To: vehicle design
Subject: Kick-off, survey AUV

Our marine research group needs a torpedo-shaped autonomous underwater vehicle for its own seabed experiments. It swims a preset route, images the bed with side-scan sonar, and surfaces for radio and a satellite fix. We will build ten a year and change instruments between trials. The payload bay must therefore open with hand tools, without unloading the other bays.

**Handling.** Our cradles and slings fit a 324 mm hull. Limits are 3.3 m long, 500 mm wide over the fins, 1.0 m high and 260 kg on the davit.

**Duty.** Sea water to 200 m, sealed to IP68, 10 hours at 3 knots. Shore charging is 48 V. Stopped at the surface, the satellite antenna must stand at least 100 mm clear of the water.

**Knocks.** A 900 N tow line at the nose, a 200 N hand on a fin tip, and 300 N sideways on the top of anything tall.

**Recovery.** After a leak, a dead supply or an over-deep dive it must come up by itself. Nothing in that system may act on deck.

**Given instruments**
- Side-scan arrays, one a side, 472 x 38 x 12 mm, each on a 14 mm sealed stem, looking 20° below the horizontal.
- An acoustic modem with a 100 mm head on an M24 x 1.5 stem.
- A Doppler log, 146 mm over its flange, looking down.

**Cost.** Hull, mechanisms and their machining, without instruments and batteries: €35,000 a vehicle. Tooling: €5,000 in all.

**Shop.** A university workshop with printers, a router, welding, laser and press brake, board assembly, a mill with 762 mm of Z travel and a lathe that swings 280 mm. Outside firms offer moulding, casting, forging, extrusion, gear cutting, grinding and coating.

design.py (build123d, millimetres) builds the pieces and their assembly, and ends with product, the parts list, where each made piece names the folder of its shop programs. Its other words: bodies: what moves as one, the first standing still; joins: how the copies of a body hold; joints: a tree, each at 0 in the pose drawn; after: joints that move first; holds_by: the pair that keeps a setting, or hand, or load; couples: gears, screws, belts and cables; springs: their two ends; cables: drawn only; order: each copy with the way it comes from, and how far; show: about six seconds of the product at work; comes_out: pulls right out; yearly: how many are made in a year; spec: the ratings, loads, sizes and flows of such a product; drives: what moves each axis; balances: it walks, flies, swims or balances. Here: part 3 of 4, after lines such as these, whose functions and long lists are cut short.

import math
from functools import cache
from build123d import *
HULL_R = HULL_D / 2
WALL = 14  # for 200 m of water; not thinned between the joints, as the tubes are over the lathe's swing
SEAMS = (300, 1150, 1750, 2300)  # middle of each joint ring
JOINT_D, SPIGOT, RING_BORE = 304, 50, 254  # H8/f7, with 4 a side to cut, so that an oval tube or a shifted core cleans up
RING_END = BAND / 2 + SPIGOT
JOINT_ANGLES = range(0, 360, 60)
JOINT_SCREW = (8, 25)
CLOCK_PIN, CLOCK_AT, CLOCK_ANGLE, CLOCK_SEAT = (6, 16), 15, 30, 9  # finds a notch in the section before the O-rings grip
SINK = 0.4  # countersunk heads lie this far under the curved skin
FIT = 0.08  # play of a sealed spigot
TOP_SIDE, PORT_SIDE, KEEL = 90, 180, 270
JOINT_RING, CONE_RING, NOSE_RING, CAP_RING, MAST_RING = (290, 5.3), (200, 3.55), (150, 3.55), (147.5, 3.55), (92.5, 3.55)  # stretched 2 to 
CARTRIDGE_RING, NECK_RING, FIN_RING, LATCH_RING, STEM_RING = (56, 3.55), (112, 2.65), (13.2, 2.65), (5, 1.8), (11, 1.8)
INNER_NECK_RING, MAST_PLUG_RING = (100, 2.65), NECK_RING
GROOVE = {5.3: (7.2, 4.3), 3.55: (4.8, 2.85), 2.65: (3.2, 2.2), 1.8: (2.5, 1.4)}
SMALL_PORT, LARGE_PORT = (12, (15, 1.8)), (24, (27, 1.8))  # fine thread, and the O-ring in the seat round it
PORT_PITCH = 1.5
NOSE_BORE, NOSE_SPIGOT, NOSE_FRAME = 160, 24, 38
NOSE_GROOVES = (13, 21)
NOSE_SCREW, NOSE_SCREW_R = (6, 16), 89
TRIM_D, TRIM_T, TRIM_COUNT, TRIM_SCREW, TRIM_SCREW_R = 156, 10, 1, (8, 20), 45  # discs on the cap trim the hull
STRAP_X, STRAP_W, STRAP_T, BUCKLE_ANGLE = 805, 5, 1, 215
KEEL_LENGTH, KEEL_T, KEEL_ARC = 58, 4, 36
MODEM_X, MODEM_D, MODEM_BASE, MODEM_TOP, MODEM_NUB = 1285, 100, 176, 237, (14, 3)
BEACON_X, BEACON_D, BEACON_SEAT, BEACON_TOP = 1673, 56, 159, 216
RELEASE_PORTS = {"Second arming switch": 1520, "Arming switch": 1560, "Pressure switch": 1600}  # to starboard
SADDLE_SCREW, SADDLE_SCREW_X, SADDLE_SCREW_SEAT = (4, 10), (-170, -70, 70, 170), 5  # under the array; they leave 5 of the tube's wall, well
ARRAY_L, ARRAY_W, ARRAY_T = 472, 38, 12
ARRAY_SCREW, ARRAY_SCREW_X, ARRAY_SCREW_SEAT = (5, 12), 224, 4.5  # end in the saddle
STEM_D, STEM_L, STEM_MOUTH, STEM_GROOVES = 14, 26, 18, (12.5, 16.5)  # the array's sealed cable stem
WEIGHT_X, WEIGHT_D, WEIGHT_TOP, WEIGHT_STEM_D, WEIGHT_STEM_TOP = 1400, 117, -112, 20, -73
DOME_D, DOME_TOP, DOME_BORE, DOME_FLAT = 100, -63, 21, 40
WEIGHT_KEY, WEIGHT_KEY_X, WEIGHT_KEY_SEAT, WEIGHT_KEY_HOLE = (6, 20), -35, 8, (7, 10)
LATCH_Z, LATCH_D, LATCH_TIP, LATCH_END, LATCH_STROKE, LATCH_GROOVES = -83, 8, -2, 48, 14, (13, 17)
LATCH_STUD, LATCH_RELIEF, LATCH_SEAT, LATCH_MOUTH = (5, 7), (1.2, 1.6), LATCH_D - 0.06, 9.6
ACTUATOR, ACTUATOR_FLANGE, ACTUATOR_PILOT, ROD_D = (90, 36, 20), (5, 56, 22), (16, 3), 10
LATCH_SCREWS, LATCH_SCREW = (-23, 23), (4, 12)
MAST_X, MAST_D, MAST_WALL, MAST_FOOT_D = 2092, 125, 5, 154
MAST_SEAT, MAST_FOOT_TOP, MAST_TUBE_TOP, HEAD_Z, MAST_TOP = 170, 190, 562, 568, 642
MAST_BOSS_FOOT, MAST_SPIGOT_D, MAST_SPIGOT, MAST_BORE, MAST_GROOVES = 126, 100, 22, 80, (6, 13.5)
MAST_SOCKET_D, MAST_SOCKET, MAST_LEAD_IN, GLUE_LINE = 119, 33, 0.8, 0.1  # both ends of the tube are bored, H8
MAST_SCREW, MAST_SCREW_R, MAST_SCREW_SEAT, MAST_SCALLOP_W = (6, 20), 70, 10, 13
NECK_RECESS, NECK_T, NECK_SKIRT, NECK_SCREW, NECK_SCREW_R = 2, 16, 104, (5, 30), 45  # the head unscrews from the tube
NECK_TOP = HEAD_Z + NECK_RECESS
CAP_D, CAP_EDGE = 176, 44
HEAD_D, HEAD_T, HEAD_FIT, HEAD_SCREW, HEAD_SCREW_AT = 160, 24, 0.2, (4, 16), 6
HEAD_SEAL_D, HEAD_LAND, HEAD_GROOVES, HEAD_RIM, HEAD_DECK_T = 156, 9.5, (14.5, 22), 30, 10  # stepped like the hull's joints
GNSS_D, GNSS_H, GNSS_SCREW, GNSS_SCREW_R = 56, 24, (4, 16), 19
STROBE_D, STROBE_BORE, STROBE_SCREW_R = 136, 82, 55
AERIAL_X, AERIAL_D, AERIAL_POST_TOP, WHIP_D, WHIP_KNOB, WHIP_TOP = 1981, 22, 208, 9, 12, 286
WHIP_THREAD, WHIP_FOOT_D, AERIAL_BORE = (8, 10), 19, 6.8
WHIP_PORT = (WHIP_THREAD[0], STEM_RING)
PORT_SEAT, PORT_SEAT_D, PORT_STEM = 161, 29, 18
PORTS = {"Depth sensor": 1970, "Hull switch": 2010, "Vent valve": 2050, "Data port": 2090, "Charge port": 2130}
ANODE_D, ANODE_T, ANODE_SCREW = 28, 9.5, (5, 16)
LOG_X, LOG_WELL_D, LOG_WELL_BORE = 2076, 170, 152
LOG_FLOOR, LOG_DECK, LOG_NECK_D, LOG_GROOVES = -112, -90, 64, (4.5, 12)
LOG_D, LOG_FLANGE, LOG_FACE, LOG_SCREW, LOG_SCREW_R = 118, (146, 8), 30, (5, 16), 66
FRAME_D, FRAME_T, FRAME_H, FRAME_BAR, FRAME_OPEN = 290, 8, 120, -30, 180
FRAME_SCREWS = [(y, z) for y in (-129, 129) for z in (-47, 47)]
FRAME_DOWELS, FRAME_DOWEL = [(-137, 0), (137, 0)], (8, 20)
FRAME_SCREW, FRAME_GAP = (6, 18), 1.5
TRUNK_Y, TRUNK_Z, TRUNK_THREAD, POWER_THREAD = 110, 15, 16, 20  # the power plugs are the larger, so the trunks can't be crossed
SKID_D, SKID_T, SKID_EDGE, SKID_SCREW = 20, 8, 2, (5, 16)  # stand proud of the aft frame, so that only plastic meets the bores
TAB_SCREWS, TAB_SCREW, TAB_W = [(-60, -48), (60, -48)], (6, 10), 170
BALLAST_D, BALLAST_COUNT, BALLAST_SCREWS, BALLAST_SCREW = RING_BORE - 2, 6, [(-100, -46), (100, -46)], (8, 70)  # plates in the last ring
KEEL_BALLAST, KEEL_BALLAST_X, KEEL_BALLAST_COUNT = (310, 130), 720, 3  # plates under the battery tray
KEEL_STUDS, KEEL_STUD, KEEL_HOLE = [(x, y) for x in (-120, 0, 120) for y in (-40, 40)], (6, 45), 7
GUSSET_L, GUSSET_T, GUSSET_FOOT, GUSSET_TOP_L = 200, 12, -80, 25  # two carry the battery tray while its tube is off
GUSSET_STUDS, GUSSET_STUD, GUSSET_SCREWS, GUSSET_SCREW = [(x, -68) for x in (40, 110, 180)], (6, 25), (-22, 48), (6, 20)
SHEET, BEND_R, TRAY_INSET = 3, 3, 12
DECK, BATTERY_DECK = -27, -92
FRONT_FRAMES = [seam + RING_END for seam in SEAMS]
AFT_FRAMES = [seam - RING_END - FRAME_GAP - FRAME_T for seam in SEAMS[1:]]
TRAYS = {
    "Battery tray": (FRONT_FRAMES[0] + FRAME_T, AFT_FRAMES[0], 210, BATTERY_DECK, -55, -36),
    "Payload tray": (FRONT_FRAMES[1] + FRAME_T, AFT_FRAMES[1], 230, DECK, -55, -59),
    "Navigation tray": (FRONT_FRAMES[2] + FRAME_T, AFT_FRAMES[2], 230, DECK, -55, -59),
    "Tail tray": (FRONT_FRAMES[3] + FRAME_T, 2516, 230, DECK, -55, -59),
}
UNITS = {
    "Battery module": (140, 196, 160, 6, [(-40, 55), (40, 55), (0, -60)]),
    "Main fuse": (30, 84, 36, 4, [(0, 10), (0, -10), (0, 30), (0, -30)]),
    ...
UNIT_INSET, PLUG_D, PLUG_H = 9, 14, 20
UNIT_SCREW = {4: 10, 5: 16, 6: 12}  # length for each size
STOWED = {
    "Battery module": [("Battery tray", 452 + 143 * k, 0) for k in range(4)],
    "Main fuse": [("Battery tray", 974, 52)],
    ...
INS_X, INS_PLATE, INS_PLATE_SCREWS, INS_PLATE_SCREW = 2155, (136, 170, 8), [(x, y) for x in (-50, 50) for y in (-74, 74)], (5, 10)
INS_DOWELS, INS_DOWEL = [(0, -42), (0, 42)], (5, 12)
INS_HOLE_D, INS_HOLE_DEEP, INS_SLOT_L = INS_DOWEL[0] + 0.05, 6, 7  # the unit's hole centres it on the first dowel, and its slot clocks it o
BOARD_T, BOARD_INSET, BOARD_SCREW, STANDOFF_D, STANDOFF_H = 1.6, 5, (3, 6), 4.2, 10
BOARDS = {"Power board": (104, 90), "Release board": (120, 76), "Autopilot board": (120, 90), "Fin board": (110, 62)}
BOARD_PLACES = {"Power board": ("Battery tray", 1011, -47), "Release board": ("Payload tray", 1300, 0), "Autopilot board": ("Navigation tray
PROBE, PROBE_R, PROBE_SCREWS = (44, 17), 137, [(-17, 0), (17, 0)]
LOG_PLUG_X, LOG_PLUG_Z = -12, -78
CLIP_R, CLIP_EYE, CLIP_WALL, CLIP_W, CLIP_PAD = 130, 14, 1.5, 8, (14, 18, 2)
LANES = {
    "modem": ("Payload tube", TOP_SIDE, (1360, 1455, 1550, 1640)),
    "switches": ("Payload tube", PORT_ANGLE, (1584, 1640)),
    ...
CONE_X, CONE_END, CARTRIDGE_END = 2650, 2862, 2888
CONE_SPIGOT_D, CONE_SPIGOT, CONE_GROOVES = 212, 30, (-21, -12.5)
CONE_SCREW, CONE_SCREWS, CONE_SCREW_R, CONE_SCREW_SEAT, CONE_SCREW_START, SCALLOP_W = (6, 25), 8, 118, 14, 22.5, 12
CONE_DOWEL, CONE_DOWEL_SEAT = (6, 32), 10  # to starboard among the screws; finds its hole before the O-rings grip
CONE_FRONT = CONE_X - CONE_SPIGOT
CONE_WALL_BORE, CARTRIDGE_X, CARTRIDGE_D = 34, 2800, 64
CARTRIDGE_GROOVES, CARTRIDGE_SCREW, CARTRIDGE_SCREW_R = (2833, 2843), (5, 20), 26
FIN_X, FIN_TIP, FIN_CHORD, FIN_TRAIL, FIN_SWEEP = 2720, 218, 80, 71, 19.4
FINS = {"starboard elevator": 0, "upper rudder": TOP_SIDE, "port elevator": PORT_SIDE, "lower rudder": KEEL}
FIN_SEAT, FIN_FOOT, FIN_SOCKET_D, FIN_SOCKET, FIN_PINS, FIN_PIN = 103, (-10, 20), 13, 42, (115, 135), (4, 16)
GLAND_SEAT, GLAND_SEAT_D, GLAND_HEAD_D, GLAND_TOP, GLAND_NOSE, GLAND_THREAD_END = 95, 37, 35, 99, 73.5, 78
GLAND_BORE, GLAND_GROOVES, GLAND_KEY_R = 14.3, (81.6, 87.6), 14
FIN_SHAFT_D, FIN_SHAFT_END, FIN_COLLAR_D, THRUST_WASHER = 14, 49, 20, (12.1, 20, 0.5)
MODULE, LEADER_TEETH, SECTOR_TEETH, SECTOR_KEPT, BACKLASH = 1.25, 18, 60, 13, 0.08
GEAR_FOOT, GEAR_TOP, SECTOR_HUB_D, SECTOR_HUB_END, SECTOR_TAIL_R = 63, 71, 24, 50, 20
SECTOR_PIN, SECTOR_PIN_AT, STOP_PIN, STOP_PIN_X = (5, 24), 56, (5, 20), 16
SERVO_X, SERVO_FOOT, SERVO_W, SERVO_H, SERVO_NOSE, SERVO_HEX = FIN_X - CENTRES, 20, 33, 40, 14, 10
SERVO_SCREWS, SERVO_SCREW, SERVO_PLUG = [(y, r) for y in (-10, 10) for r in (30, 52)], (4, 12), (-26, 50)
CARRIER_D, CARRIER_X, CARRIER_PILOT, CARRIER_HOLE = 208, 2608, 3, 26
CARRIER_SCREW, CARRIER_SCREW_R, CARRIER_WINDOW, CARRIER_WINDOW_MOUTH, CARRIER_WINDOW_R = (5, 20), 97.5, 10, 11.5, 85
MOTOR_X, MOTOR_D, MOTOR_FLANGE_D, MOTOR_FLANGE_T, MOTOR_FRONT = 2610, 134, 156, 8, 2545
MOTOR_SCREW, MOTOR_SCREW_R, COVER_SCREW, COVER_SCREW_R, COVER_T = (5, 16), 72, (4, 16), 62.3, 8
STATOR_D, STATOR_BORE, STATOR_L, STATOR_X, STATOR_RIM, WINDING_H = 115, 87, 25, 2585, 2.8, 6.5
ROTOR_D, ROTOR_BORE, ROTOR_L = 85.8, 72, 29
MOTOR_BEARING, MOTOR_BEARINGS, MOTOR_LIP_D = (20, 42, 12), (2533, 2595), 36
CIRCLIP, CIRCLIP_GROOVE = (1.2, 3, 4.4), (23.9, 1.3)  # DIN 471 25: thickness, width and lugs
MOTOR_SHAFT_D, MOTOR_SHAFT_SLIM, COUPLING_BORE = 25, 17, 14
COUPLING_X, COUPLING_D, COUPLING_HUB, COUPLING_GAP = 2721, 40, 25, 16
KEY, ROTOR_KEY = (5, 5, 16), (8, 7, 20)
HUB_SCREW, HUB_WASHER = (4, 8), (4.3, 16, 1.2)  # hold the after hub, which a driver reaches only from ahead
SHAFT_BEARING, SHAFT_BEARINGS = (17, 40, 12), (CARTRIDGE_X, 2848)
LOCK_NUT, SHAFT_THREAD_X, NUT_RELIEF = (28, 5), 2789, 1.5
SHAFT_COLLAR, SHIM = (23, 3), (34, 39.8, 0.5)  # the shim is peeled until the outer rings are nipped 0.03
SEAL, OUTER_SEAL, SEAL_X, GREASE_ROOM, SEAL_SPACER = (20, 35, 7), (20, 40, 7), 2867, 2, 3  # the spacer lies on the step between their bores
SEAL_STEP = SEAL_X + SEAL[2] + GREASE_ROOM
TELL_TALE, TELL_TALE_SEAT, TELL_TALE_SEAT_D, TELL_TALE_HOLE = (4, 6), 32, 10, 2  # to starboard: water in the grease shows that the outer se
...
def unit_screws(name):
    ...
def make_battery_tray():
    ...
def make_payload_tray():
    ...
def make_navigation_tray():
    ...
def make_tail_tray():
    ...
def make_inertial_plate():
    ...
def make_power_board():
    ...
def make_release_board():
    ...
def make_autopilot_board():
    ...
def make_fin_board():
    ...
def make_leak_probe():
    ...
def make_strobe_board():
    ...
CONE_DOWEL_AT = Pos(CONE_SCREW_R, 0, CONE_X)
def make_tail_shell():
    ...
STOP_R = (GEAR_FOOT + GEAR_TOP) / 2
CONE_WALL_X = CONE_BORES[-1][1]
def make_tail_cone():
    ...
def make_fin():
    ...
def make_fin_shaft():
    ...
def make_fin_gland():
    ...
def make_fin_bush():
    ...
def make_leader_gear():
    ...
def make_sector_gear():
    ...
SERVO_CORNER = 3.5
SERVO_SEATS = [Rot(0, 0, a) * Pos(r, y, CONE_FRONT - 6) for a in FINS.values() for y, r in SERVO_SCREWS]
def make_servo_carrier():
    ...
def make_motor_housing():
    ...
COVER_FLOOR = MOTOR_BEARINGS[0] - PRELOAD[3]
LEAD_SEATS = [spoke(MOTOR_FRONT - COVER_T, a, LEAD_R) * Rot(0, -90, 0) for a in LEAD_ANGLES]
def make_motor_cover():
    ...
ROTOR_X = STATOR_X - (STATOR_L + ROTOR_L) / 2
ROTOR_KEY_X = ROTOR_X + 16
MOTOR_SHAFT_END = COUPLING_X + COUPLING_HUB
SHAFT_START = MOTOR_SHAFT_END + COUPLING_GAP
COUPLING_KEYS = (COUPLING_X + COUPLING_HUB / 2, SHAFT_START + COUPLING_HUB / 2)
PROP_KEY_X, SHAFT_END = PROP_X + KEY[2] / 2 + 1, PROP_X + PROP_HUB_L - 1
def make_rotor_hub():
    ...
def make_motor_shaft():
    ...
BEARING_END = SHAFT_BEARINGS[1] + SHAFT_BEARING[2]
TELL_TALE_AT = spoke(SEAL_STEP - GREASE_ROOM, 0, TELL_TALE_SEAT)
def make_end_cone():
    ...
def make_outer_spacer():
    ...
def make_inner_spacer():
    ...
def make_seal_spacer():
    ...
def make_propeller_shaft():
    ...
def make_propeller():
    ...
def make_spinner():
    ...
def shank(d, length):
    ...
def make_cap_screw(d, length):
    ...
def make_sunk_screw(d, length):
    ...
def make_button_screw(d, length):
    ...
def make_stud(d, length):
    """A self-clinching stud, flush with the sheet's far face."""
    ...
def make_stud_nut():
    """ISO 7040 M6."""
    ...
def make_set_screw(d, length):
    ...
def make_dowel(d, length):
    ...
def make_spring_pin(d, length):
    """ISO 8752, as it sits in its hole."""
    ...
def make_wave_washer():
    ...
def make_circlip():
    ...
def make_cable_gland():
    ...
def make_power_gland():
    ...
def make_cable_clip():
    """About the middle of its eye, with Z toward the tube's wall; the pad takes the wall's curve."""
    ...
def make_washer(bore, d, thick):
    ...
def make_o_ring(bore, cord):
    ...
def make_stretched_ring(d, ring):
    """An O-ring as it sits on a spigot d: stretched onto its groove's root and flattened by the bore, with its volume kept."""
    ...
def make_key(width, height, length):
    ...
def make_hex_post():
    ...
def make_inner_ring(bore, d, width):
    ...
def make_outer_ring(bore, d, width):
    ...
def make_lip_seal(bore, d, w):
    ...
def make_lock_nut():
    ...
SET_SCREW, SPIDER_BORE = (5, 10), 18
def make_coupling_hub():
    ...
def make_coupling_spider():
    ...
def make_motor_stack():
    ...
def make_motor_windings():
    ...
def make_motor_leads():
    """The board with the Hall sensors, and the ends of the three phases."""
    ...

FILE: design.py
def make_motor_rotor():
    with BuildPart() as rotor:
        revolve(sleeve(ROTOR_BORE, ROTOR_D, 0, ROTOR_L), Axis.Z)
        with PolarLocations(ROTOR_D / 2, 28):
            Box(7.5, 0.5, ROTOR_L, align=UP, mode=Mode.SUBTRACT)  # between the magnets
    return rotor.part


SERVO_BACK, SERVO_TOP, SERVO_SHAFT, SERVO_TAP = CONE_FRONT - SERVO_X, SERVO_FOOT + SERVO_H, (16, 8), 8
LEADER_SCREW, LEADER_WASHER = (4, 10), (4.3, 12, 1)


def make_servo_case():
    with BuildPart() as case:
        with BuildSketch(Plane.YZ.offset(SERVO_BACK)):
            with Locations((0, SERVO_FOOT + SERVO_H / 2)):
                RectangleRounded(SERVO_W, SERVO_H, SERVO_CORNER)
        extrude(amount=SERVO_NOSE - SERVO_BACK)
        with Locations(Pos(SERVO_PLUG[0], SERVO_W / 2, SERVO_PLUG[1]) * Rot(-90, 0, 0)):
            Cylinder(4.5, 8, align=UP)
        holes([Pos(0, 0, SERVO_TOP)], SERVO_SHAFT[0] + 0.1, SERVO_SHAFT[1])
        holes([Pos(SERVO_BACK, y, r) * Rot(0, -90, 0) for y, r in SERVO_SCREWS], SERVO_SCREW[0], SERVO_TAP)
    return case.part


def make_servo_output():
    with BuildPart() as output:
        revolve(sleeve(0, SERVO_SHAFT[0], SERVO_TOP - SERVO_SHAFT[1], GEAR_FOOT), Axis.Z)
        with BuildSketch(Plane.XY.offset(GEAR_FOOT)):
            RegularPolygon(SERVO_HEX / 2 - 0.01, 6, major_radius=False)
        extrude(amount=GEAR_TOP - GEAR_FOOT - 0.3)
        holes([Pos(0, 0, GEAR_TOP)], LEADER_SCREW[0], LEADER_SCREW[1] + 1)
    return output.part


ROD_L = 52


def make_actuator_case():
    """Its pilot centres it on the latch pin's bore."""
    pilot = LATCH_FACE * Pos(0, 0, -ACTUATOR_PILOT[1])
    with BuildPart() as case:
        for length, width, height in (ACTUATOR, ACTUATOR_FLANGE):
            with BuildSketch(LATCH_FACE):
                RectangleRounded(height, width, 3)
            extrude(amount=length)
        with Locations(pilot):
            Cylinder((ACTUATOR_PILOT[0] - 0.06) / 2, ACTUATOR_PILOT[1], align=UP)
        with Locations(LATCH_FACE * Pos(0, 0, ACTUATOR[0])):
            Cylinder(5, 10, align=UP)
        holes([pilot * FLIP], ROD_D + 0.1, LATCH_END + ROD_L + LATCH_STROKE - DOME_FLAT + ACTUATOR_PILOT[1])
        holes([at * FLIP for at in LATCH_SEATS], CLEAR[LATCH_SCREW[0]], ACTUATOR_FLANGE[0])
    return case.part


def make_actuator_rod():
    with BuildPart() as rod:
        Cylinder(ROD_D / 2, ROD_L, align=UP)
        holes([FLIP], LATCH_STUD[0], LATCH_STUD[1] + 2)
    return rod.part

def make_eye_bolt():
    """DIN 580."""
    with BuildPart() as bolt:
        revolve(half(*shank(*EYE_THREAD), (EYE_THREAD[0] / 2, 0), (10, 0), (10, 2.7), (2.3, 6), (0, 6)), Axis.Z)
        with Locations(Location((0, 0, 18), (90, 0, 0))):
            Torus(14, 4)
    return bolt.part


def make_keel_strap():
    """Lies on the hull and over the keel plate, with its buckle low to port."""
    rise = math.degrees(math.acos(HULL_R / (HULL_R + KEEL_T)))
    at = lambda r, a: (r * math.cos(math.radians(a)), r * math.sin(math.radians(a)))
    with BuildPart() as strap:
        with BuildSketch():
            for more, mode in ((STRAP_T, Mode.ADD), (0, Mode.SUBTRACT)):
                on_plate = [at(HULL_R + KEEL_T + more, KEEL + k * KEEL_ARC / 2) for k in (-1, 0, 1)]
                on_hull = [at(HULL_R + more, a) for a in (KEEL + KEEL_ARC / 2 + rise, TOP_SIDE, KEEL - KEEL_ARC / 2 - rise)]
                with BuildLine():
                    ThreePointArc(*on_plate)
                    Line(on_plate[2], on_hull[0])
                    ThreePointArc(*on_hull)
                    Line(on_hull[2], on_plate[0])
                make_face(mode=mode)
        extrude(amount=STRAP_W / 2, both=True)
        with Locations(spoke(0, BUCKLE_ANGLE, HULL_R + STRAP_T / 2)):
            Box(STRAP_W + 3, 12, 4, align=UP)
    return strap.part


def make_penetrator(port, d, height, edge, cap=None):
    """A sealed unit on a threaded stem; cap is the diameter and height of what stands on its head."""
    with BuildPart() as unit:
        Cylinder(d / 2, height, align=UP)
        fillet(unit.faces().sort_by(Axis.Z)[-1].edges(), edge)
        revolve(half(*shank(port[0], PORT_STEM), (port[0] / 2, 0), (0, 0)), Axis.Z)
        if cap:
            revolve(sleeve(0, cap[0], height - 1, height + cap[1], 1), Axis.Z)
        if d < 30:
            with Locations((0, d / 2, 2), (0, -d / 2, 2)):
                Box(d, 2, height, align=UP, mode=Mode.SUBTRACT)  # spanner flats
    return unit.part


def make_whip():
    top = WHIP_TOP - AERIAL_POST_TOP - WHIP_KNOB / 2
    with BuildPart() as whip:
        revolve(half(*shank(*WHIP_THREAD), (WHIP_THREAD[0] / 2, 0), (WHIP_FOOT_D / 2, 0), (WHIP_FOOT_D / 2, 2.5), (WHIP_D / 2, 6), (WHIP_D / 2, top), (0, top)), Axis.Z)
        with Locations((0, 0, top)):
            Sphere(WHIP_KNOB / 2)
    return whip.part


def make_anode():
    with BuildPart() as anode:
        Cylinder(ANODE_D / 2, ANODE_T, align=UP)
        fillet(anode.faces().sort_by(Axis.Z)[-1].edges(), 5)
        countersunk([Pos(0, 0, ANODE_T)], ANODE_SCREW[0], ANODE_T)
    return anode.part


STEM_GROOVE_Z = [-z - GROOVE[STEM_RING[1]][0] for z in STEM_GROOVES]


def make_sonar_array():
    with BuildPart() as array:
        with BuildSketch():
            SlotOverall(ARRAY_L, ARRAY_W)
        extrude(amount=ARRAY_T)
        fillet(array.faces().sort_by(Axis.Z)[-1].edges(), 9)
        revolve(half(*shank(STEM_D - 0.06, STEM_L), (STEM_D / 2 - 0.03, 0), (0, 0)), Axis.Z)
        ring_grooves(STEM_D, STEM_RING, STEM_GROOVE_Z)
        holes([at * Pos(0, 0, ARRAY_SCREW_SEAT) for at in ARRAY_SCREWS], COUNTERBORE[ARRAY_SCREW[0]], 0, above=ARRAY_T)
        holes([at * Pos(0, 0, ARRAY_SCREW_SEAT) for at in ARRAY_SCREWS], CLEAR[ARRAY_SCREW[0]], ARRAY_SCREW_SEAT)
    return array.part


LOG_GROOVE_Z = [LOG_FLOOR + z for z in LOG_GROOVES]


def make_velocity_log():
    """Four transducers look down and outward at 30 degrees."""
    neck, under = (LOG_NECK_D - FIT) / 2, LOG_FLOOR - LOG_FLANGE[1]
    with BuildPart() as log:
        revolve(half((0, -HULL_R), (LOG_D / 2, -HULL_R), (LOG_D / 2, under), (LOG_FLANGE[0] / 2, under), (LOG_FLANGE[0] / 2, LOG_FLOOR), (neck, LOG_FLOOR), (neck, LOG_DECK + 2), (neck - 1.2, LOG_DECK + 4), (0, LOG_DECK + 4)), Axis.Z)
        ring_grooves(LOG_NECK_D, CARTRIDGE_RING, LOG_GROOVE_Z)
        faces = [Pos(0, 0, -HULL_R - 3) * Rot(0, 0, 45 + 90 * k) * Rot(0, 180 - LOG_FACE, 0) for k in range(4)]
        with Locations(*faces):
            Box(2 * LOG_D, 2 * LOG_D, LOG_D / 2, align=UP, mode=Mode.SUBTRACT)
        holes([at * Pos(-40, 0, 0) for at in faces], 40, 0.6)
        holes(bolt_circle(LOG_SCREW_R, 4, LOG_FLOOR), CLEAR[LOG_SCREW[0]], LOG_FLANGE[1])
        with Locations((LOG_PLUG_X, 0, LOG_DECK + 4)):
            Cylinder(PLUG_D / 2, PLUG_D + 1, align=UP)
        with Locations(spoke(LOG_PLUG_Z, 0, LOG_PLUG_X)):  # an angled plug, whose lead stays under the tray
            Cylinder(PLUG_D / 2 - 2, PLUG_H, align=UP)
    return log.part


def make_gnss_antenna():
    with BuildPart() as antenna:
        Cylinder(GNSS_D / 2, GNSS_H, align=UP)
        fillet(antenna.faces().sort_by(Axis.Z)[-1].edges(), 10)
        Cylinder(4, 10, align=DOWN)
        holes([at * FLIP for at in bolt_circle(GNSS_SCREW_R, 3)], GNSS_SCREW[0], 8)
    return antenna.part


def unit_tap(name):
    return 2 * UNITS[name][3] + 2


def make_unit(name):
    """A cased unit with tapped feet, a lid, and its keyed plugs in place."""
    length, width, height, d, sockets = UNITS[name]
    with BuildPart() as unit:
        with BuildSketch():
            RectangleRounded(length, width, 5)
        extrude(amount=height - 4)
        with BuildSketch(Plane.XY.offset(height - 4)):
            RectangleRounded(length - 3, width - 3, 4)
        extrude(amount=4)
        if name in ("Converter", "Payload computer", "Motor drive", "Sonar transceiver"):
            with Locations((0, 0, height)):
                with GridLocations(7, 0, 7, 1):
                    Box(3.5, width, 8, align=DOWN, mode=Mode.SUBTRACT)  # cooling ribs
        for x, y in sockets:
            with Locations((x, y, height)):
                Cylinder(PLUG_D / 2, PLUG_H / 2, align=UP)
                Cylinder(PLUG_D / 2 - 2, PLUG_H, align=UP)
        holes([Pos(x, y, 0) * FLIP for x, y in unit_screws(name)], d, unit_tap(name))
        if name == "Inertial unit":
            with BuildSketch():
                with Locations(INS_DOWELS[0]):
                    Circle(INS_HOLE_D / 2)
                with Locations(INS_DOWELS[1]):
                    SlotOverall(INS_SLOT_L, INS_HOLE_D, rotation=90)
            extrude(amount=INS_HOLE_DEEP, mode=Mode.SUBTRACT)
    return unit.part


SOCKET_FLANGE, SOCKET_NOSE, SOCKET_TAIL, TRUNK_PLUG_L = 3, 10, 12, 34


def make_socket(d):
    r, rim = d / 2, d / 2 + 3
    with BuildPart() as socket:
        revolve(half((0, -SOCKET_TAIL), (r, -SOCKET_TAIL), (r, 0), (rim, 0), (rim, SOCKET_FLANGE), (r, SOCKET_FLANGE), (r, SOCKET_FLANGE + SOCKET_NOSE), (0, SOCKET_FLANGE + SOCKET_NOSE)), Axis.Z)
    return socket.part


def make_plug(d):
    r, rim = d / 2, d / 2 + 3
    with BuildPart() as plug:
        revolve(half((r, 0), (rim, 0), (rim, 14), (r + 1, 14), (r + 1, 24), (r - 1.5, TRUNK_PLUG_L), (0, TRUNK_PLUG_L), (0, SOCKET_NOSE + 1), (r, SOCKET_NOSE + 1)), Axis.Z)
    return plug.part


# ================================================================ where every copy stands
HULL = station(0)
RINGS = [station(x) for x in SEAMS]
MAST, WELL, LOG = aboard(MAST_X), aboard(WEIGHT_X), aboard(LOG_X)
HEAD = MAST * Pos(0, 0, HEAD_Z)
SONARS = [HULL * seat for seat in SONAR_SEATS]
FIN_AT = [radial(FIN_X, a) for a in FINS.values()]
SERVO_AT = [radial(SERVO_X, a) for a in FINS.values()]
LEADER_AT = [at * Rot(0, 0, 180 / LEADER_TEETH) for at in SERVO_AT]
PIN_AT = WELL * Pos(0, 0, LATCH_Z) * Rot(0, 90, 0)
STATOR_AT = station(STATOR_X) * FLIP
PROP_AT = Rot(0, 0, PROP_TURN)
HUBS = [station(COUPLING_X) * PROP_AT, station(SHAFT_START + COUPLING_HUB) * PROP_AT * FLIP]
INS_AT = aboard(INS_X, 0, DECK)
PROBES = [ring * Pos(0, -PROBE_R, RING_END) for ring in RINGS]
POWER_SOCKETS, SIGNAL_SOCKETS = ([station(x) * Pos(*hole, 0) * FLIP for x in FRONT_FRAMES[1:]] for hole in (POWER_HOLE, SIGNAL_HOLE))
HARNESS_SOCKETS = [station(x + FRAME_T) * Pos(*hole, 0) for x in AFT_FRAMES[1:] for hole in HARNESS_HOLES]
SKIDS = [station(x) * Pos(y, z, 0) * FLIP for x in AFT_FRAMES for y, z in FRAME_SCREWS]
GUSSET_X = TRAYS["Battery tray"][0]
GUSSET_STUD_AT = [aboard(GUSSET_X + x, side * (GUSSET_Y - SHEET), z) * Rot(-90 * side, 0, 0) for side in (1, -1) for x, z in GUSSET_STUDS]
KEEL_AT = aboard(KEEL_BALLAST_X, 0, BATTERY_DECK) * FLIP
KEEL_STUD_AT = [KEEL_AT * Pos(x, y, 0) for x, y in KEEL_STUDS]
BOARD_AT = {name: aboard(x, y, TRAYS[on][3] - SHEET + STANDOFF_H) for name, (on, x, y) in BOARD_PLACES.items()}
BOARD_SCREWS = [at * Pos(x, y, BOARD_T) for name, at in BOARD_AT.items() for x, y in corners(*BOARDS[name], BOARD_INSET)]
UNIT_AT = {name: [aboard(x, y, TRAYS[on][3]) for on, x, y in places] for name, places in STOWED.items()}
UNIT_FEET = {d: [(on, at * Pos(a, b, -SHEET) * FLIP) for name, places in STOWED.items() if UNITS[name][3] == d for (on, *_), at in zip(places, UNIT_AT[name]) for a, b in unit_screws(name)] for d in (4, 6)}
TAB_SEATS = [(name, at * Pos(y, z * way, SHEET)) for name, (first, last, *_) in TRAYS.items() for at, way in ((station(first), 1), (station(last) * FLIP, -1))[:1 + (name != "Tail tray")] for y, z in TAB_SCREWS]
SMALL_SEATS = [HULL * at for at in (*PORT_SEATS, AERIAL_SEAT)]
CLIPS = [(tube, radial(x, angle, CLIP_R)) for tube, angle, stations in LANES.values() for x in stations]
LARGE_SEATS = [aboard(MODEM_X, 0, MODEM_BASE), aboard(BEACON_X, 0, BEACON_SEAT), *[at * Pos(0, 0, GLAND_SEAT) for at in FIN_AT]]


def on(frames, places):
    return [frame * place for frame in frames for place in places]


def lifted(*heights):
    return [Pos(0, 0, z) for z in heights]


def keyed(x, d, key):
    return HULL * PROP_AT * spoke(x, 0, d / 2 - key_depths(key)[0])


PLACES = {
    "Nose shell": [HULL], "Nose cap": [HULL], "Eye bolt": [HULL * EYE_AT],
    "Nose seal": on([HULL], in_grooves(NOSE_RING, NOSE_GROOVES)),
    "Nose screw": [HULL * at * FLIP for at in bolt_circle(NOSE_SCREW_R, 6)],
    "Trim weight": [station(NOSE_CAP_END + k * TRIM_T) for k in range(TRIM_COUNT)],
    "Trim screw": on([HULL], bolt_circle(TRIM_SCREW_R, 2, NOSE_CAP_END + TRIM_COUNT * TRIM_T)),
    "Joint ring": RINGS,
    "Joint seal": on(RINGS, in_grooves(JOINT_RING, RING_GROOVES)),
    "Clock pin": on(on(RINGS, CLOCK_SEATS), lifted(-CLOCK_SEAT)),
    "Joint screw": on(RINGS, [spoke(z, a, HULL_R - SINK) for z in RING_SCREW_Z for a in JOINT_ANGLES]),
    "Battery tube": [HULL], "Battery tube aft": [HULL], "Payload tube": [HULL], "Navigation tube": [HULL], "Tail shell": [HULL], "Tail cone": [HULL],
    "Keel plate": [station(STRAP_X) * Rot(0, 0, KEEL - KEEL_ARC / 2)], "Keel strap": [station(STRAP_X)],
    # payload section
    "Modem boss": [aboard(MODEM_X)], "Acoustic modem": LARGE_SEATS[:1], "Locating beacon": LARGE_SEATS[1:2],
    "Large port seal": on(LARGE_SEATS, [in_seat(LARGE_PORT)]),
    "Sonar saddle": SONARS, "Saddle screw": on(on(SONARS, SADDLE_SCREWS), lifted(-SADDLE_SCREW_SEAT)), "Sonar array": SONARS,
    "Stem seal": on(SONARS, in_grooves(STEM_RING, STEM_GROOVE_Z)),
    "Array screw": on(on(SONARS, ARRAY_SCREWS), lifted(ARRAY_SCREW_SEAT)),
    "Weight well": [WELL], "Drop weight": [WELL], "Ejector spring": [WELL * Pos(0, 0, WEIGHT_TOP)],
    "Weight key": [WELL * Pos(WEIGHT_KEY_X, 0, WEIGHT_TOP - WEIGHT_KEY_SEAT)], **{name: [HULL * at] for name, at in zip(RELEASE_PORTS, RELEASE_SEATS)},
    "Latch pin": [PIN_AT], "Latch seal": on([PIN_AT], in_grooves(LATCH_RING, LATCH_GROOVES)),
    "Latch actuator": [WELL], "Latch rod": [PIN_AT * Pos(0, 0, LATCH_END)],
    "Latch screw": on(on([WELL], LATCH_SEATS), lifted(ACTUATOR_FLANGE[0])),
    # navigation section
    "Mast boss": [MAST], "Mast foot": [MAST], "Mast tube": [MAST], "Mast neck": [MAST], "Mast head": [HEAD], "Mast cap": [HEAD],
    **dict.fromkeys(("Neck seal", "Inner neck seal"), [MAST * Pos(0, 0, NECK_TOP - NECK_GROOVE[1] / 2)]), "Neck screw": on([HEAD], bolt_circle(NECK_SCREW_R, 4, HEAD_T)),
    "Mast seal": on([MAST], in_grooves(MAST_RING, MAST_GROOVE_Z)), "Mast tube seal": on([MAST], in_grooves(MAST_PLUG_RING, FOOT_GROOVE_Z + NECK_GROOVE_Z)),
    "Mast screw": on([MAST], bolt_circle(MAST_SCREW_R, 6, MAST_SEAT + MAST_SCREW_SEAT, 30)),
    "Cap seal": on([HEAD], in_grooves(CAP_RING, HEAD_GROOVES)),
    "Cap screw": [HEAD * spoke(HEAD_SCREW_AT, a, CAP_D / 2) for a in JOINT_ANGLES],
    "GNSS antenna": [HEAD * Pos(0, 0, HEAD_T)], "Antenna screw": [HEAD * at * FLIP for at in bolt_circle(GNSS_SCREW_R, 3, HEAD_ROOF)],
    "Strobe post": on([HEAD], bolt_circle(STROBE_SCREW_R, 4, HEAD_T, 45)), "Strobe board": [HEAD * Pos(0, 0, HEAD_T + STROBE_POST[1])],
    "Aerial post": SMALL_SEATS[-1:], "Whip aerial": [aboard(AERIAL_X, 0, AERIAL_POST_TOP)], "Whip seal": [aboard(AERIAL_X, 0, AERIAL_POST_TOP) * in_seat(WHIP_PORT)],
    **{name: [at] for name, at in zip(PORTS, SMALL_SEATS)},
    "Mast gland": [MAST * Pos(0, 0, MAST_DECK)], "Small port seal": on(SMALL_SEATS + on([HULL], RELEASE_SEATS), [in_seat(SMALL_PORT)]),
    "Anode": on([HULL], ANODE_SEATS.values()), "Anode screw": on(on([HULL], ANODE_SEATS.values()), lifted(ANODE_T)),
    "Log well": [LOG], "Velocity log": [LOG], "Log seal": on([LOG], in_grooves(CARTRIDGE_RING, LOG_GROOVE_Z)),
    "Log screw": [LOG * at * FLIP for at in bolt_circle(LOG_SCREW_R, 4, LOG_FLOOR - LOG_FLANGE[1])],
    # trays
    "Tray frame": [station(x) for x in FRONT_FRAMES], "Aft frame": [station(x) for x in AFT_FRAMES],
    "Skid": SKIDS, "Skid screw": on(SKIDS, lifted(SKID_T)),
    "Gusset": [aboard(GUSSET_X, y) * Rot(90, 0, 0) for y in (GUSSET_Y + GUSSET_T, -GUSSET_Y)],
    "Gusset screw": [station(FRONT_FRAMES[0]) * Pos(y, z, 0) * FLIP for y, z in GUSSET_HOLES],
    "Gusset stud": GUSSET_STUD_AT, "Gusset nut": on(GUSSET_STUD_AT, lifted(SHEET + GUSSET_T)),
    "Keel ballast": [KEEL_AT * Pos(0, 0, SHEET + k * TRIM_T) for k in range(KEEL_BALLAST_COUNT)],
    "Keel stud": KEEL_STUD_AT, "Keel nut": on(KEEL_STUD_AT, lifted(SHEET + KEEL_BALLAST_COUNT * TRIM_T)),
    "Frame screw": [station(x + FRAME_T) * Pos(y, z, 0) for x in FRONT_FRAMES for y, z in FRAME_SCREWS],
    "Frame dowel": [station(x) * Pos(y, z, 0) for x in AFT_FRAMES for y, z in FRAME_DOWELS],
    "Ballast plate": [station(FRONT_FRAMES[-1] - TRIM_T * (k + 1)) for k in range(BALLAST_COUNT)],
    "Ballast screw": [station(FRONT_FRAMES[-1] - TRIM_T * BALLAST_COUNT) * Pos(y, z, 0) * FLIP for y, z in BALLAST_SCREWS],
    **{name: [aboard(0)] for name in TRAYS}, "Tab screw": [at for _, at in TAB_SEATS],
    **UNIT_AT, "Unit screw": [at for _, at in UNIT_FEET[4]], "Battery screw": [at for _, at in UNIT_FEET[6]],
    "Inertial plate": [INS_AT], "Inertial unit": [INS_AT * Pos(0, 0, INS_PLATE[2])],
    "Inertial dowel": [INS_AT * Pos(x, y, 0.5) for x, y in INS_DOWELS],
    "Inertial screw": [INS_AT * Pos(x, y, 0) * FLIP for x, y in unit_screws("Inertial unit")],
    "Plate screw": [INS_AT * Pos(x, y, -SHEET) * FLIP for x, y in INS_PLATE_SCREWS],
    **{name: [at] for name, at in BOARD_AT.items()}, "Standoff": on(BOARD_SCREWS, lifted(-BOARD_T - STANDOFF_H)),
    "Board screw": BOARD_SCREWS + on([HEAD], bolt_circle(STROBE_SCREW_R, 4, HEAD_T + STROBE_POST[1] + BOARD_T, 45)),
    "Leak probe": PROBES, "Probe screw": on(PROBES, [Pos(x, y, BOARD_T) for x, y in PROBE_SCREWS]),
    "Power socket": POWER_SOCKETS, "Power plug": on(POWER_SOCKETS, lifted(SOCKET_FLANGE)),
    "Trunk socket": SIGNAL_SOCKETS, "Trunk plug": on(SIGNAL_SOCKETS, lifted(SOCKET_FLANGE)),
    "Harness socket": HARNESS_SOCKETS, "Harness plug": on(HARNESS_SOCKETS, lifted(SOCKET_FLANGE)),
    "Power gland": [station(x) * Pos(*POWER_HOLE, 0) * FLIP for x in AFT_FRAMES],
    "Cable gland": [station(x) * Pos(*SIGNAL_HOLE, 0) * FLIP for x in AFT_FRAMES] + on([HULL], LEAD_SEATS),
    "Cable clip": [at for _, at in CLIPS],
    # tail cone and fins
    "Cone seal": on([station(CONE_X)], in_grooves(CONE_RING, CONE_GROOVES)),
    "Cone dowel": [HULL * CONE_DOWEL_AT * Pos(0, 0, CONE_DOWEL_SEAT) * FLIP],
    "Cone screw": on([HULL], bolt_circle(CONE_SCREW_R, CONE_SCREWS, CONE_X + CONE_SCREW_SEAT, CONE_SCREW_START)),
    "Fin": FIN_AT[:3], "Bare fin": FIN_AT[3:], "Fin shaft": FIN_AT, "Fin gland": FIN_AT, "Sector gear": FIN_AT,
    "Fin pin": on(FIN_AT, [spoke(r, 90, FIN_PIN[1] / 2) for r in FIN_PINS]),
    "Fin bush": on(FIN_AT, [Pos(0, 0, GLAND_TOP), Pos(0, 0, GLAND_NOSE) * FLIP]),
    "Fin seal": on(FIN_AT, in_grooves(FIN_RING, GLAND_GROOVES)),
    "Thrust washer": on(FIN_AT, lifted(GEAR_TOP)),
    "Sector pin": on(FIN_AT, [spoke(SECTOR_PIN_AT, 0, SECTOR_PIN[1] / 2)]),
    "Stop pin": on([HULL], bolt_circle(STOP_R, 4, FIN_X + STOP_PIN_X)),
    "Servo carrier": [HULL], "Fin servo": SERVO_AT, "Servo output": LEADER_AT, "Leader gear": LEADER_AT,
    "Leader washer": on(LEADER_AT, lifted(GEAR_TOP)), "Leader screw": on(LEADER_AT, lifted(GEAR_TOP + LEADER_WASHER[2])),
    "Servo screw": [HULL * at * FLIP for at in SERVO_SEATS],
    "Carrier screw": [HULL * at * FLIP for at in bolt_circle(CARRIER_SCREW_R, 4, CARRIER_X, 22.5)],
    # motor and shaft line
    "Motor housing": [HULL], "Motor cover": [HULL], "Motor stack": [STATOR_AT], "Motor windings": [STATOR_AT], "Motor leads": [STATOR_AT],
    "Motor rotor": [station(ROTOR_X)], "Rotor hub": [HULL * PROP_AT], "Motor shaft": [HULL * PROP_AT], "Rotor key": [keyed(ROTOR_KEY_X, MOTOR_SHAFT_D, ROTOR_KEY)],
    "Motor bearing inner": [station(x) for x in MOTOR_BEARINGS], "Motor bearing outer": [station(x) for x in MOTOR_BEARINGS],
    "Wave washer": [station(COVER_FLOOR)], "Rotor circlip": [station(ROTOR_X - CIRCLIP[0])],
    "Motor screw": [HULL * at * FLIP for at in bolt_circle(MOTOR_SCREW_R, 4, MOTOR_X - MOTOR_FLANGE_T)],
    "Cover screw": [HULL * at * FLIP for at in bolt_circle(COVER_SCREW_R, 4, MOTOR_FRONT - COVER_T, 45)],
    "Coupling hub": HUBS, "Coupling spider": [station(MOTOR_SHAFT_END) * PROP_AT],
    "Hub washer": [station(SHAFT_START) * FLIP], "Hub screw": [station(SHAFT_START - HUB_WASHER[2]) * FLIP],
    "Set screw": on(HUBS[:1], [spoke(COUPLING_HUB / 2, 0, COUPLING_BORE / 2 - key_depths(KEY)[0] + KEY[1] + SET_SCREW[1])]),
    "Shaft key": [keyed(x, COUPLING_BORE, KEY) for x in (*COUPLING_KEYS, PROP_KEY_X)],
    "End cone": [HULL], "End cone seal": on([HULL], in_grooves(CARTRIDGE_RING, CARTRIDGE_GROOVES)),
    "End cone screw": [HULL * at * FLIP for at in bolt_circle(CARTRIDGE_SCREW_R, 4, CONE_WALL_X, 45)],
    "Shaft bearing inner": [station(x) for x in SHAFT_BEARINGS], "Shaft bearing outer": [station(x) for x in SHAFT_BEARINGS],
    "Outer spacer": [station(CARTRIDGE_X + SHAFT_BEARING[2])], "Inner spacer": [station(CARTRIDGE_X + SHAFT_BEARING[2])],
    "Bearing shim": [station(BEARING_END)],
    "Shaft seal": [station(SEAL_X)], "Seal spacer": [station(SEAL_STEP)], "Outer shaft seal": [station(SEAL_STEP + SEAL_SPACER)], "Tell-tale screw": [HULL * TELL_TALE_AT],
    "Lock nut": [station(CARTRIDGE_X - LOCK_NUT[1])],
    "Propeller shaft": [HULL * PROP_AT], "Propeller": [station(PROP_X + PROP_HUB_L / 2) * PROP_AT],
    "Spinner": [station(PROP_X + PROP_HUB_L)], "Lock washer": [station(PROP_X + PROP_HUB_L + SPINNER_SEAT)], "Spinner screw": [station(PROP_X + PROP_HUB_L + SPINNER_SEAT + LOCK_WASHER[2])],
}


def copies(name, piece):
    return [place * piece for place in PLACES[name]]


if __name__ == "__main__":
    assembly = Compound(children=[
        *copies("Nose shell", make_nose_shell()),  # Nose shell
        *copies("Nose cap", make_nose_cap()),  # Nose cap
        *copies("Nose seal", make_stretched_ring(NOSE_BORE, NOSE_RING)),  # Nose seal
        *copies("Nose screw", make_sunk_screw(*NOSE_SCREW)),  # Nose screw
        *copies("Eye bolt", make_eye_bolt()),  # Eye bolt
        *copies("Trim weight", make_trim_weight()),  # Trim weight
        *copies("Trim screw", make_cap_screw(*TRIM_SCREW)),  # Trim screw
        *copies("Joint ring", make_joint_ring()),  # Joint ring
        *copies("Joint seal", make_stretched_ring(JOINT_D, JOINT_RING)),  # Joint seal
        *copies("Clock pin", make_dowel(*CLOCK_PIN)),  # Clock pin
        *copies("Joint screw", make_sunk_screw(*JOINT_SCREW)),  # Joint screw

        *copies("Battery tube", make_battery_tube()),  # Battery tube
        *copies("Battery tube aft", make_battery_tube_aft()),  # Battery tube aft
        *copies("Keel plate", make_keel_plate()),  # Keel plate
        *copies("Keel strap", make_keel_strap()),  # Keel strap
        *copies("Payload tube", make_payload_tube()),  # Payload tube
        *copies("Modem boss", make_modem_boss()),  # Modem boss
        *copies("Acoustic modem", make_penetrator(LARGE_PORT, MODEM_D, MODEM_TOP - MODEM_BASE, 5, MODEM_NUB)),  # Acoustic modem
        *copies("Locating beacon", make_penetrator(LARGE_PORT, BEACON_D, BEACON_TOP - BEACON_SEAT, 3)),  # Locating beacon
        *copies("Large port seal", make_o_ring(*LARGE_PORT[1])),  # Large port seal
        *copies("Sonar saddle", make_sonar_saddle()),  # Sonar saddle
        *copies("Saddle screw", make_cap_screw(*SADDLE_SCREW)),  # Saddle screw
        *copies("Sonar array", make_sonar_array()),  # Sonar array
        *copies("Stem seal", make_o_ring(*STEM_RING)),  # Stem seal
        *copies("Array screw", make_cap_screw(*ARRAY_SCREW)),  # Array screw
        *copies("Weight well", make_weight_well()),  # Weight well
        *copies("Drop weight", make_drop_weight()),  # Drop weight
        *copies("Weight key", make_dowel(*WEIGHT_KEY)),  # Weight key
        *copies("Ejector spring", make_ejector_spring()),  # Ejector spring
        *copies("Latch pin", make_latch_pin()),  # Latch pin
        *copies("Latch seal", make_o_ring(*LATCH_RING)),  # Latch seal
        *copies("Latch actuator", make_actuator_case()),  # Latch actuator
        *copies("Latch rod", make_actuator_rod()),  # Latch rod
        *copies("Latch screw", make_cap_screw(*LATCH_SCREW)),  # Latch screw
        *copies("Arming switch", make_penetrator(SMALL_PORT, 25, 12, 2)),  # Arming switch
        *copies("Second arming switch", make_penetrator(SMALL_PORT, 25, 12, 2)),  # Second arming switch
        *copies("Pressure switch", make_penetrator(SMALL_PORT, 25, 12, 2)),  # Pressure switch
        *copies("Navigation tube", make_navigation_tube()),  # Navigation tube
        *copies("Mast boss", make_mast_boss()),  # Mast boss
        *copies("Mast foot", make_mast_foot()),  # Mast foot
        *copies("Mast seal", make_stretched_ring(MAST_SPIGOT_D, MAST_RING)),  # Mast seal
        *copies("Mast screw", make_cap_screw(*MAST_SCREW)),  # Mast screw
        *copies("Mast gland", make_cable_gland()),  # Mast gland
        *copies("Mast tube", make_mast_tube()),  # Mast tube
        *copies("Mast tube seal", make_stretched_ring(MAST_SOCKET_D, MAST_PLUG_RING)),  # Mast tube seal
        *copies("Mast neck", make_mast_neck()),  # Mast neck
        *copies("Neck seal", make_o_ring(*NECK_RING)),  # Neck seal
        *copies("Inner neck seal", make_o_ring(*INNER_NECK_RING)),  # Inner neck seal
        *copies("Neck screw", make_cap_screw(*NECK_SCREW)),  # Neck screw
        *copies("Mast head", make_mast_head()),  # Mast head
        *copies("Mast cap", make_mast_cap()),  # Mast cap
        *copies("Cap seal", make_stretched_ring(HEAD_SEAL_D, CAP_RING)),  # Cap seal
        *copies("Cap screw", make_button_screw(*HEAD_SCREW)),  # Cap screw
        *copies("GNSS antenna", make_gnss_antenna()),  # GNSS antenna
        *copies("Antenna screw", make_cap_screw(*GNSS_SCREW)),  # Antenna screw
        *copies("Strobe post", make_hex_post()),  # Strobe post
        *copies("Strobe board", make_strobe_board()),  # Strobe board
        *copies("Aerial post", make_aerial_post()),  # Aerial post
        *copies("Whip aerial", make_whip()),  # Whip aerial
        *copies("Whip seal", make_o_ring(*STEM_RING)),  # Whip seal
        *copies("Charge port", make_penetrator(SMALL_PORT, 25, 9, 1, (19, 14))),  # Charge port
        *copies("Data port", make_penetrator(SMALL_PORT, 25, 9, 1, (16, 12))),  # Data port
        *copies("Hull switch", make_penetrator(SMALL_PORT, 25, 9, 1, (21, 9))),  # Hull switch
        *copies("Vent valve", make_penetrator(SMALL_PORT, 25, 9, 1, (14, 6))),  # Vent valve
        *copies("Depth sensor", make_penetrator(SMALL_PORT, 25, 10, 2)),  # Depth sensor
        *copies("Small port seal", make_o_ring(*SMALL_PORT[1])),  # Small port seal
        *copies("Anode", make_anode()),  # Anode
        *copies("Anode screw", make_sunk_screw(*ANODE_SCREW)),  # Anode screw
        *copies("Log well", make_log_well()),  # Log well
        *copies("Velocity log", make_velocity_log()),  # Velocity log
        *copies("Log seal", make_stretched_ring(LOG_NECK_D, CARTRIDGE_RING)),  # Log seal
        *copies("Log screw", make_cap_screw(*LOG_SCREW)),  # Log screw
        *copies("Tray frame", make_tray_frame()),  # Tray frame
        *copies("Aft frame", make_aft_frame()),  # Aft frame
        *copies("Skid", make_skid()),  # Skid
        *copies("Skid screw", make_cap_screw(*SKID_SCREW)),  # Skid screw
        *copies("Frame screw", make_cap_screw(*FRAME_SCREW)),  # Frame screw
        *copies("Frame dowel", make_dowel(*FRAME_DOWEL)),  # Frame dowel
        *copies("Ballast plate", make_ballast_plate()),  # Ballast plate
        *copies("Ballast screw", make_cap_screw(*BALLAST_SCREW)),  # Ballast screw
        *copies("Battery tray", make_battery_tray()),  # Battery tray
        *copies("Gusset", make_gusset()),  # Gusset
        *copies("Gusset screw", make_cap_screw(*GUSSET_SCREW)),  # Gusset screw
        *copies("Gusset stud", make_stud(*GUSSET_STUD)),  # Gusset stud
        *copies("Gusset nut", make_stud_nut()),  # Gusset nut
        *copies("Keel ballast", make_keel_ballast()),  # Keel ballast
        *copies("Keel stud", make_stud(*KEEL_STUD)),  # Keel stud
        *copies("Keel nut", make_stud_nut()),  # Keel nut
        *copies("Payload tray", make_payload_tray()),  # Payload tray
        *copies("Navigation tray", make_navigation_tray()),  # Navigation tray
        *copies("Tail tray", make_tail_tray()),  # Tail tray
        *copies("Tab screw", make_cap_screw(*TAB_SCREW)),  # Tab screw
        *copies("Battery module", make_unit("Battery module")),  # Battery module
        *copies("Main fuse", make_unit("Main fuse")),  # Main fuse
        *copies("Contactor", make_unit("Contactor")),  # Contactor
        *copies("Charge diode", make_unit("Charge diode")),  # Charge diode
        *copies("Converter", make_unit("Converter")),  # Converter
        *copies("Sonar transceiver", make_unit("Sonar transceiver")),  # Sonar transceiver
        *copies("Payload computer", make_unit("Payload computer")),  # Payload computer
        *copies("Ethernet switch", make_unit("Ethernet switch")),  # Ethernet switch
        *copies("Reserve pack", make_unit("Reserve pack")),  # Reserve pack
        *copies("Radio and GNSS", make_unit("Radio and GNSS")),  # Radio and GNSS
        *copies("Motor drive", make_unit("Motor drive")),  # Motor drive
        *copies("Inertial unit", make_unit("Inertial unit")),  # Inertial unit
        *copies("Unit screw", make_cap_screw(4, UNIT_SCREW[4])),  # Unit screw
        *copies("Battery screw", make_cap_screw(6, UNIT_SCREW[6])),  # Battery screw
        *copies("Inertial plate", make_inertial_plate()),  # Inertial plate
        *copies("Inertial dowel", make_dowel(*INS_DOWEL)),  # Inertial dowel
        *copies("Inertial screw", make_cap_screw(5, UNIT_SCREW[5])),  # Inertial screw
        *copies("Plate screw", make_cap_screw(*INS_PLATE_SCREW)),  # Plate screw
        *copies("Power board", make_power_board()),  # Power board
        *copies("Release board", make_release_board()),  # Release board
        *copies("Autopilot board", make_autopilot_board()),  # Autopilot board
        *copies("Fin board", make_fin_board()),  # Fin board
        *copies("Standoff", make_washer(3, STANDOFF_D, STANDOFF_H)),  # Standoff
        *copies("Board screw", make_cap_screw(*BOARD_SCREW)),  # Board screw
        *copies("Leak probe", make_leak_probe()),  # Leak probe
        *copies("Probe screw", make_cap_screw(*PROBE_SCREW)),  # Probe screw
        *copies("Trunk socket", make_socket(TRUNK_THREAD)),  # Trunk socket
        *copies("Trunk plug", make_plug(TRUNK_THREAD)),  # Trunk plug
        *copies("Power socket", make_socket(POWER_THREAD)),  # Power socket
        *copies("Power plug", make_plug(POWER_THREAD)),  # Power plug
        *copies("Harness socket", make_socket(TRUNK_THREAD)),  # Harness socket
        *copies("Harness plug", make_plug(TRUNK_THREAD)),  # Harness plug
        *copies("Power gland", make_power_gland()),  # Power gland
        *copies("Cable gland", make_cable_gland()),  # Cable gland
        *copies("Cable clip", make_cable_clip()),  # Cable clip
        *copies("Tail shell", make_tail_shell()),  # Tail shell
        *copies("Tail cone", make_tail_cone()),  # Tail cone
        *copies("Cone seal", make_stretched_ring(CONE_SPIGOT_D, CONE_RING)),  # Cone seal
        *copies("Cone dowel", make_dowel(*CONE_DOWEL)),  # Cone dowel
        *copies("Cone screw", make_cap_screw(*CONE_SCREW)),  # Cone screw
        *copies("Fin", make_fin()),  # Fin
        *copies("Bare fin", make_fin()),  # Bare fin
        *copies("Fin shaft", make_fin_shaft()),  # Fin shaft
        *copies("Fin pin", make_spring_pin(*FIN_PIN)),  # Fin pin
        *copies("Fin gland", make_fin_gland()),  # Fin gland
        *copies("Fin bush", make_fin_bush()),  # Fin bush
        *copies("Fin seal", make_o_ring(*FIN_RING)),  # Fin seal
        *copies("Thrust washer", make_washer(*THRUST_WASHER)),  # Thrust washer
        *copies("Sector gear", make_sector_gear()),  # Sector gear
        *copies("Sector pin", make_spring_pin(*SECTOR_PIN)),  # Sector pin
        *copies("Stop pin", make_dowel(*STOP_PIN)),  # Stop pin
        *copies("Servo carrier", make_servo_carrier()),  # Servo carrier
        *copies("Carrier screw", make_cap_screw(*CARRIER_SCREW)),  # Carrier screw
        *copies("Fin servo", make_servo_case()),  # Fin servo
        *copies("Servo output", make_servo_output()),  # Servo output
        *copies("Servo screw", make_cap_screw(*SERVO_SCREW)),  # Servo screw
        *copies("Leader gear", make_leader_gear()),  # Leader gear
        *copies("Leader washer", make_washer(*LEADER_WASHER)),  # Leader washer
        *copies("Leader screw", make_cap_screw(*LEADER_SCREW)),  # Leader screw
        *copies("Motor housing", make_motor_housing()),  # Motor housing
        *copies("Motor screw", make_cap_screw(*MOTOR_SCREW)),  # Motor screw
        *copies("Motor cover", make_motor_cover()),  # Motor cover
        *copies("Cover screw", make_cap_screw(*COVER_SCREW)),  # Cover screw
        *copies("Motor stack", make_motor_stack()),  # Motor stack
        *copies("Motor windings", make_motor_windings()),  # Motor windings
        *copies("Motor leads", make_motor_leads()),  # Motor leads
        *copies("Motor rotor", make_motor_rotor()),  # Motor rotor
        *copies("Rotor hub", make_rotor_hub()),  # Rotor hub
        *copies("Rotor key", make_key(*ROTOR_KEY)),  # Rotor key
        *copies("Rotor circlip", make_circlip()),  # Rotor circlip
        *copies("Wave washer", make_wave_washer()),  # Wave washer
        *copies("Motor shaft", make_motor_shaft()),  # Motor shaft
        *copies("Motor bearing inner", make_inner_ring(*MOTOR_BEARING)),  # Motor bearing inner
        *copies("Motor bearing outer", make_outer_ring(*MOTOR_BEARING)),  # Motor bearing outer
        *copies("Coupling hub", make_coupling_hub()),  # Coupling hub
        *copies("Coupling spider", make_coupling_spider()),  # Coupling spider
        *copies("Set screw", make_set_screw(*SET_SCREW)),  # Set screw
        *copies("Hub washer", make_washer(*HUB_WASHER)),  # Hub washer
        *copies("Hub screw", make_cap_screw(*HUB_SCREW)),  # Hub screw
        *copies("Shaft key", make_key(*KEY)),  # Shaft key
        *copies("End cone", make_end_cone()),  # End cone
        *copies("End cone seal", make_stretched_ring(CARTRIDGE_D, CARTRIDGE_RING)),  # End cone seal
        *copies("End cone screw", make_cap_screw(*CARTRIDGE_SCREW)),  # End cone screw
        *copies("Shaft bearing inner", make_inner_ring(*SHAFT_BEARING)),  # Shaft bearing inner
        *copies("Shaft bearing outer", make_outer_ring(*SHAFT_BEARING)),  # Shaft bearing outer
        *copies("Outer spacer", make_outer_spacer()),  # Outer spacer
        *copies("Inner spacer", make_inner_spacer()),  # Inner spacer
        *copies("Bearing shim", make_washer(*SHIM)),  # Bearing shim
        *copies("Lock nut", make_lock_nut()),  # Lock nut
        *copies("Shaft seal", make_lip_seal(*SEAL)),  # Shaft seal
        *copies("Seal spacer", make_seal_spacer()),  # Seal spacer
        *copies("Outer shaft seal", make_lip_seal(*OUTER_SEAL)),  # Outer shaft seal
        *copies("Tell-tale screw", make_button_screw(*TELL_TALE)),  # Tell-tale screw
        *copies("Propeller shaft", make_propeller_shaft()),  # Propeller shaft
        *copies("Propeller", make_propeller()),  # Propeller
        *copies("Spinner", make_spinner()),  # Spinner
        *copies("Lock washer", make_washer(*LOCK_WASHER)),  # Lock washer
        *copies("Spinner screw", make_cap_screw(*SPINNER_SCREW)),  # Spinner screw
    ])


# ================================================================ the product
ALLOY, SHEET_ALLOY, CAST_ALLOY, STAINLESS, GEAR_STEEL = "aluminium 6061-T6", "aluminium 5052-H32", "aluminium A356", "stainless steel 316", "alloy steel 42CrMo4"
ORANGE, RED, BRIGHT = "#d8481a paint", "#b01828 paint", "aluminium"


def made(name, material, finish, **more):
    return {name: {"folder": name.lower().replace(" ", "_"), "material": material, "finish": finish, **more}}


def bought(name, sold_as, material=None, finish=None, grams=None, **more):
    return {name: {k: v for k, v in {"bought": sold_as, "material": material, "finish": finish, "grams": grams, **more}.items() if v}}


def screw(name, size, standard="ISO4762"):
    return bought(name, f"{standard} M{size[0]}x{size[1]}", STAINLESS, "stainless steel")


def dowel(name, size):
    return bought(name, f"ISO2338 {size[0]}x{size[1]}", STAINLESS, "stainless steel")


def o_ring(name, size):
    return bought(name, f"ORING {size[0]}x{size[1]}", "rubber NBR", "black rubber")


def stretched_ring(name, size):
    bore, cord = size
    return bought(name, f"O-ring {bore} x {cord}, NBR 70, ISO 3601", "rubber NBR", "black rubber", round(0.003 * cord ** 2 * (bore + cord), 1))


def thread(male, d, place, length, pitch=None):
    """A thread that runs down from a place."""
    return {"male": male, "d": d, "pitch": pitch or PITCH[d], "from": list(place.position), "to": list((place * Pos(0, 0, -length)).position)}


def penetrator(name, sold_as, port, material, finish, grams):
    return bought(name, sold_as, material, finish, grams, threads=[thread(True, port[0], Pos(), PORT_STEM, PORT_PITCH)])


def connector(name, sold_as, d, grams):
    """A panel socket and its cable plug."""
    return {**bought(f"{name} socket", f"circular panel socket M{d} x 1.5, {sold_as}", "brass", "nickel", grams[0],
                     threads=[thread(True, d, Pos(), SOCKET_TAIL, PORT_PITCH), thread(True, d, Pos(0, 0, SOCKET_FLANGE + SOCKET_NOSE), SOCKET_NOSE, 1)]),
            **bought(f"{name} plug", f"circular cable plug with locking ring, {sold_as}", "brass", "nickel", grams[1], threads=[thread(False, d, FLIP, SOCKET_NOSE + 1, 1)])}


def cased(name, sold_as, finish, grams):
    return bought(name, sold_as, "aluminium", finish, grams, threads=[thread(False, UNITS[name][3], Pos(x, y, 0) * FLIP, unit_tap(name)) for x, y in unit_screws(name)])


# Wound in star this motor ends at 1300 rpm, which is only the survey speed; in delta it gives the same torque on 26 A up to 2250 rpm.
MOTOR = "frameless torque motor 115 x 25, bore 72, 4.3 N m, delta winding 48 V, Hall sensors"
SERVO = "bus servo 24 V 30 W, 200:1, 2.1 N m rated, 6 N m peak, absolute encoder on the output"
ACTUATOR_NAME = "linear actuator 12 V 6 W, 300 N, self-locking, stroke 14, front flange"
THRUST_BEARING = "angular contact ball bearing 7203 B, 17 x 40 x 12"

PIECES = {
    **made("Nose shell", CAST_ALLOY, ORANGE), **made("Nose cap", ALLOY, ORANGE), **made("Joint ring", ALLOY, ORANGE),
    **made("Battery tube", ALLOY, ORANGE), **made("Battery tube aft", ALLOY, ORANGE),
    **made("Payload tube", ALLOY, ORANGE),
    **made("Navigation tube", ALLOY, ORANGE, threads=[thread(False, SMALL_PORT[0], AERIAL_SEAT, WALL - 1, PORT_PITCH)]),
    **made("Tail shell", CAST_ALLOY, ORANGE),
    **made("Tail cone", ALLOY, ORANGE, threads=[thread(False, LARGE_PORT[0], spoke(FIN_X, a, GLAND_SEAT), GLAND_SEAT - GLAND_THREAD_END, PORT_PITCH) for a in FINS.values()]),
    **made("Trim weight", "mild steel S235", "zinc steel"), **made("Ballast plate", "mild steel S235", "zinc steel"), **made("Keel ballast", "mild steel S235", "zinc steel"),
    **made("Keel plate", STAINLESS, ORANGE),
    **made("Modem boss", ALLOY, BRIGHT), **made("Sonar saddle", ALLOY, "black aluminium"),
    **made("Weight well", ALLOY, ORANGE), **made("Drop weight", "mild steel S235", ORANGE), **made("Ejector spring", "stainless steel 304", "stainless steel"),
    **made("Latch pin", STAINLESS, "stainless steel"),
    **made("Mast boss", ALLOY, ORANGE), **made("Mast foot", ALLOY, BRIGHT), **made("Mast tube", ALLOY, RED), **made("Mast neck", ALLOY, BRIGHT), **made("Mast head", ALLOY, BRIGHT), **made("Mast cap", "PC", "clear"),
    **made("Aerial post", ALLOY, RED, threads=[thread(True, SMALL_PORT[0], Pos(0, 0, -THREAD_RELIEF[1]), PORT_STEM - THREAD_RELIEF[1], PORT_PITCH)]),
    **made("Log well", ALLOY, ORANGE),
    **made("Tray frame", ALLOY, BRIGHT), **made("Aft frame", ALLOY, BRIGHT), **made("Gusset", ALLOY, BRIGHT), **made("Skid", "acetal (POM)", "white plastic"), **made("Inertial plate", ALLOY, BRIGHT),
    **made("Battery tray", SHEET_ALLOY, BRIGHT), **made("Payload tray", SHEET_ALLOY, BRIGHT), **made("Navigation tray", SHEET_ALLOY, BRIGHT), **made("Tail tray", SHEET_ALLOY, BRIGHT),
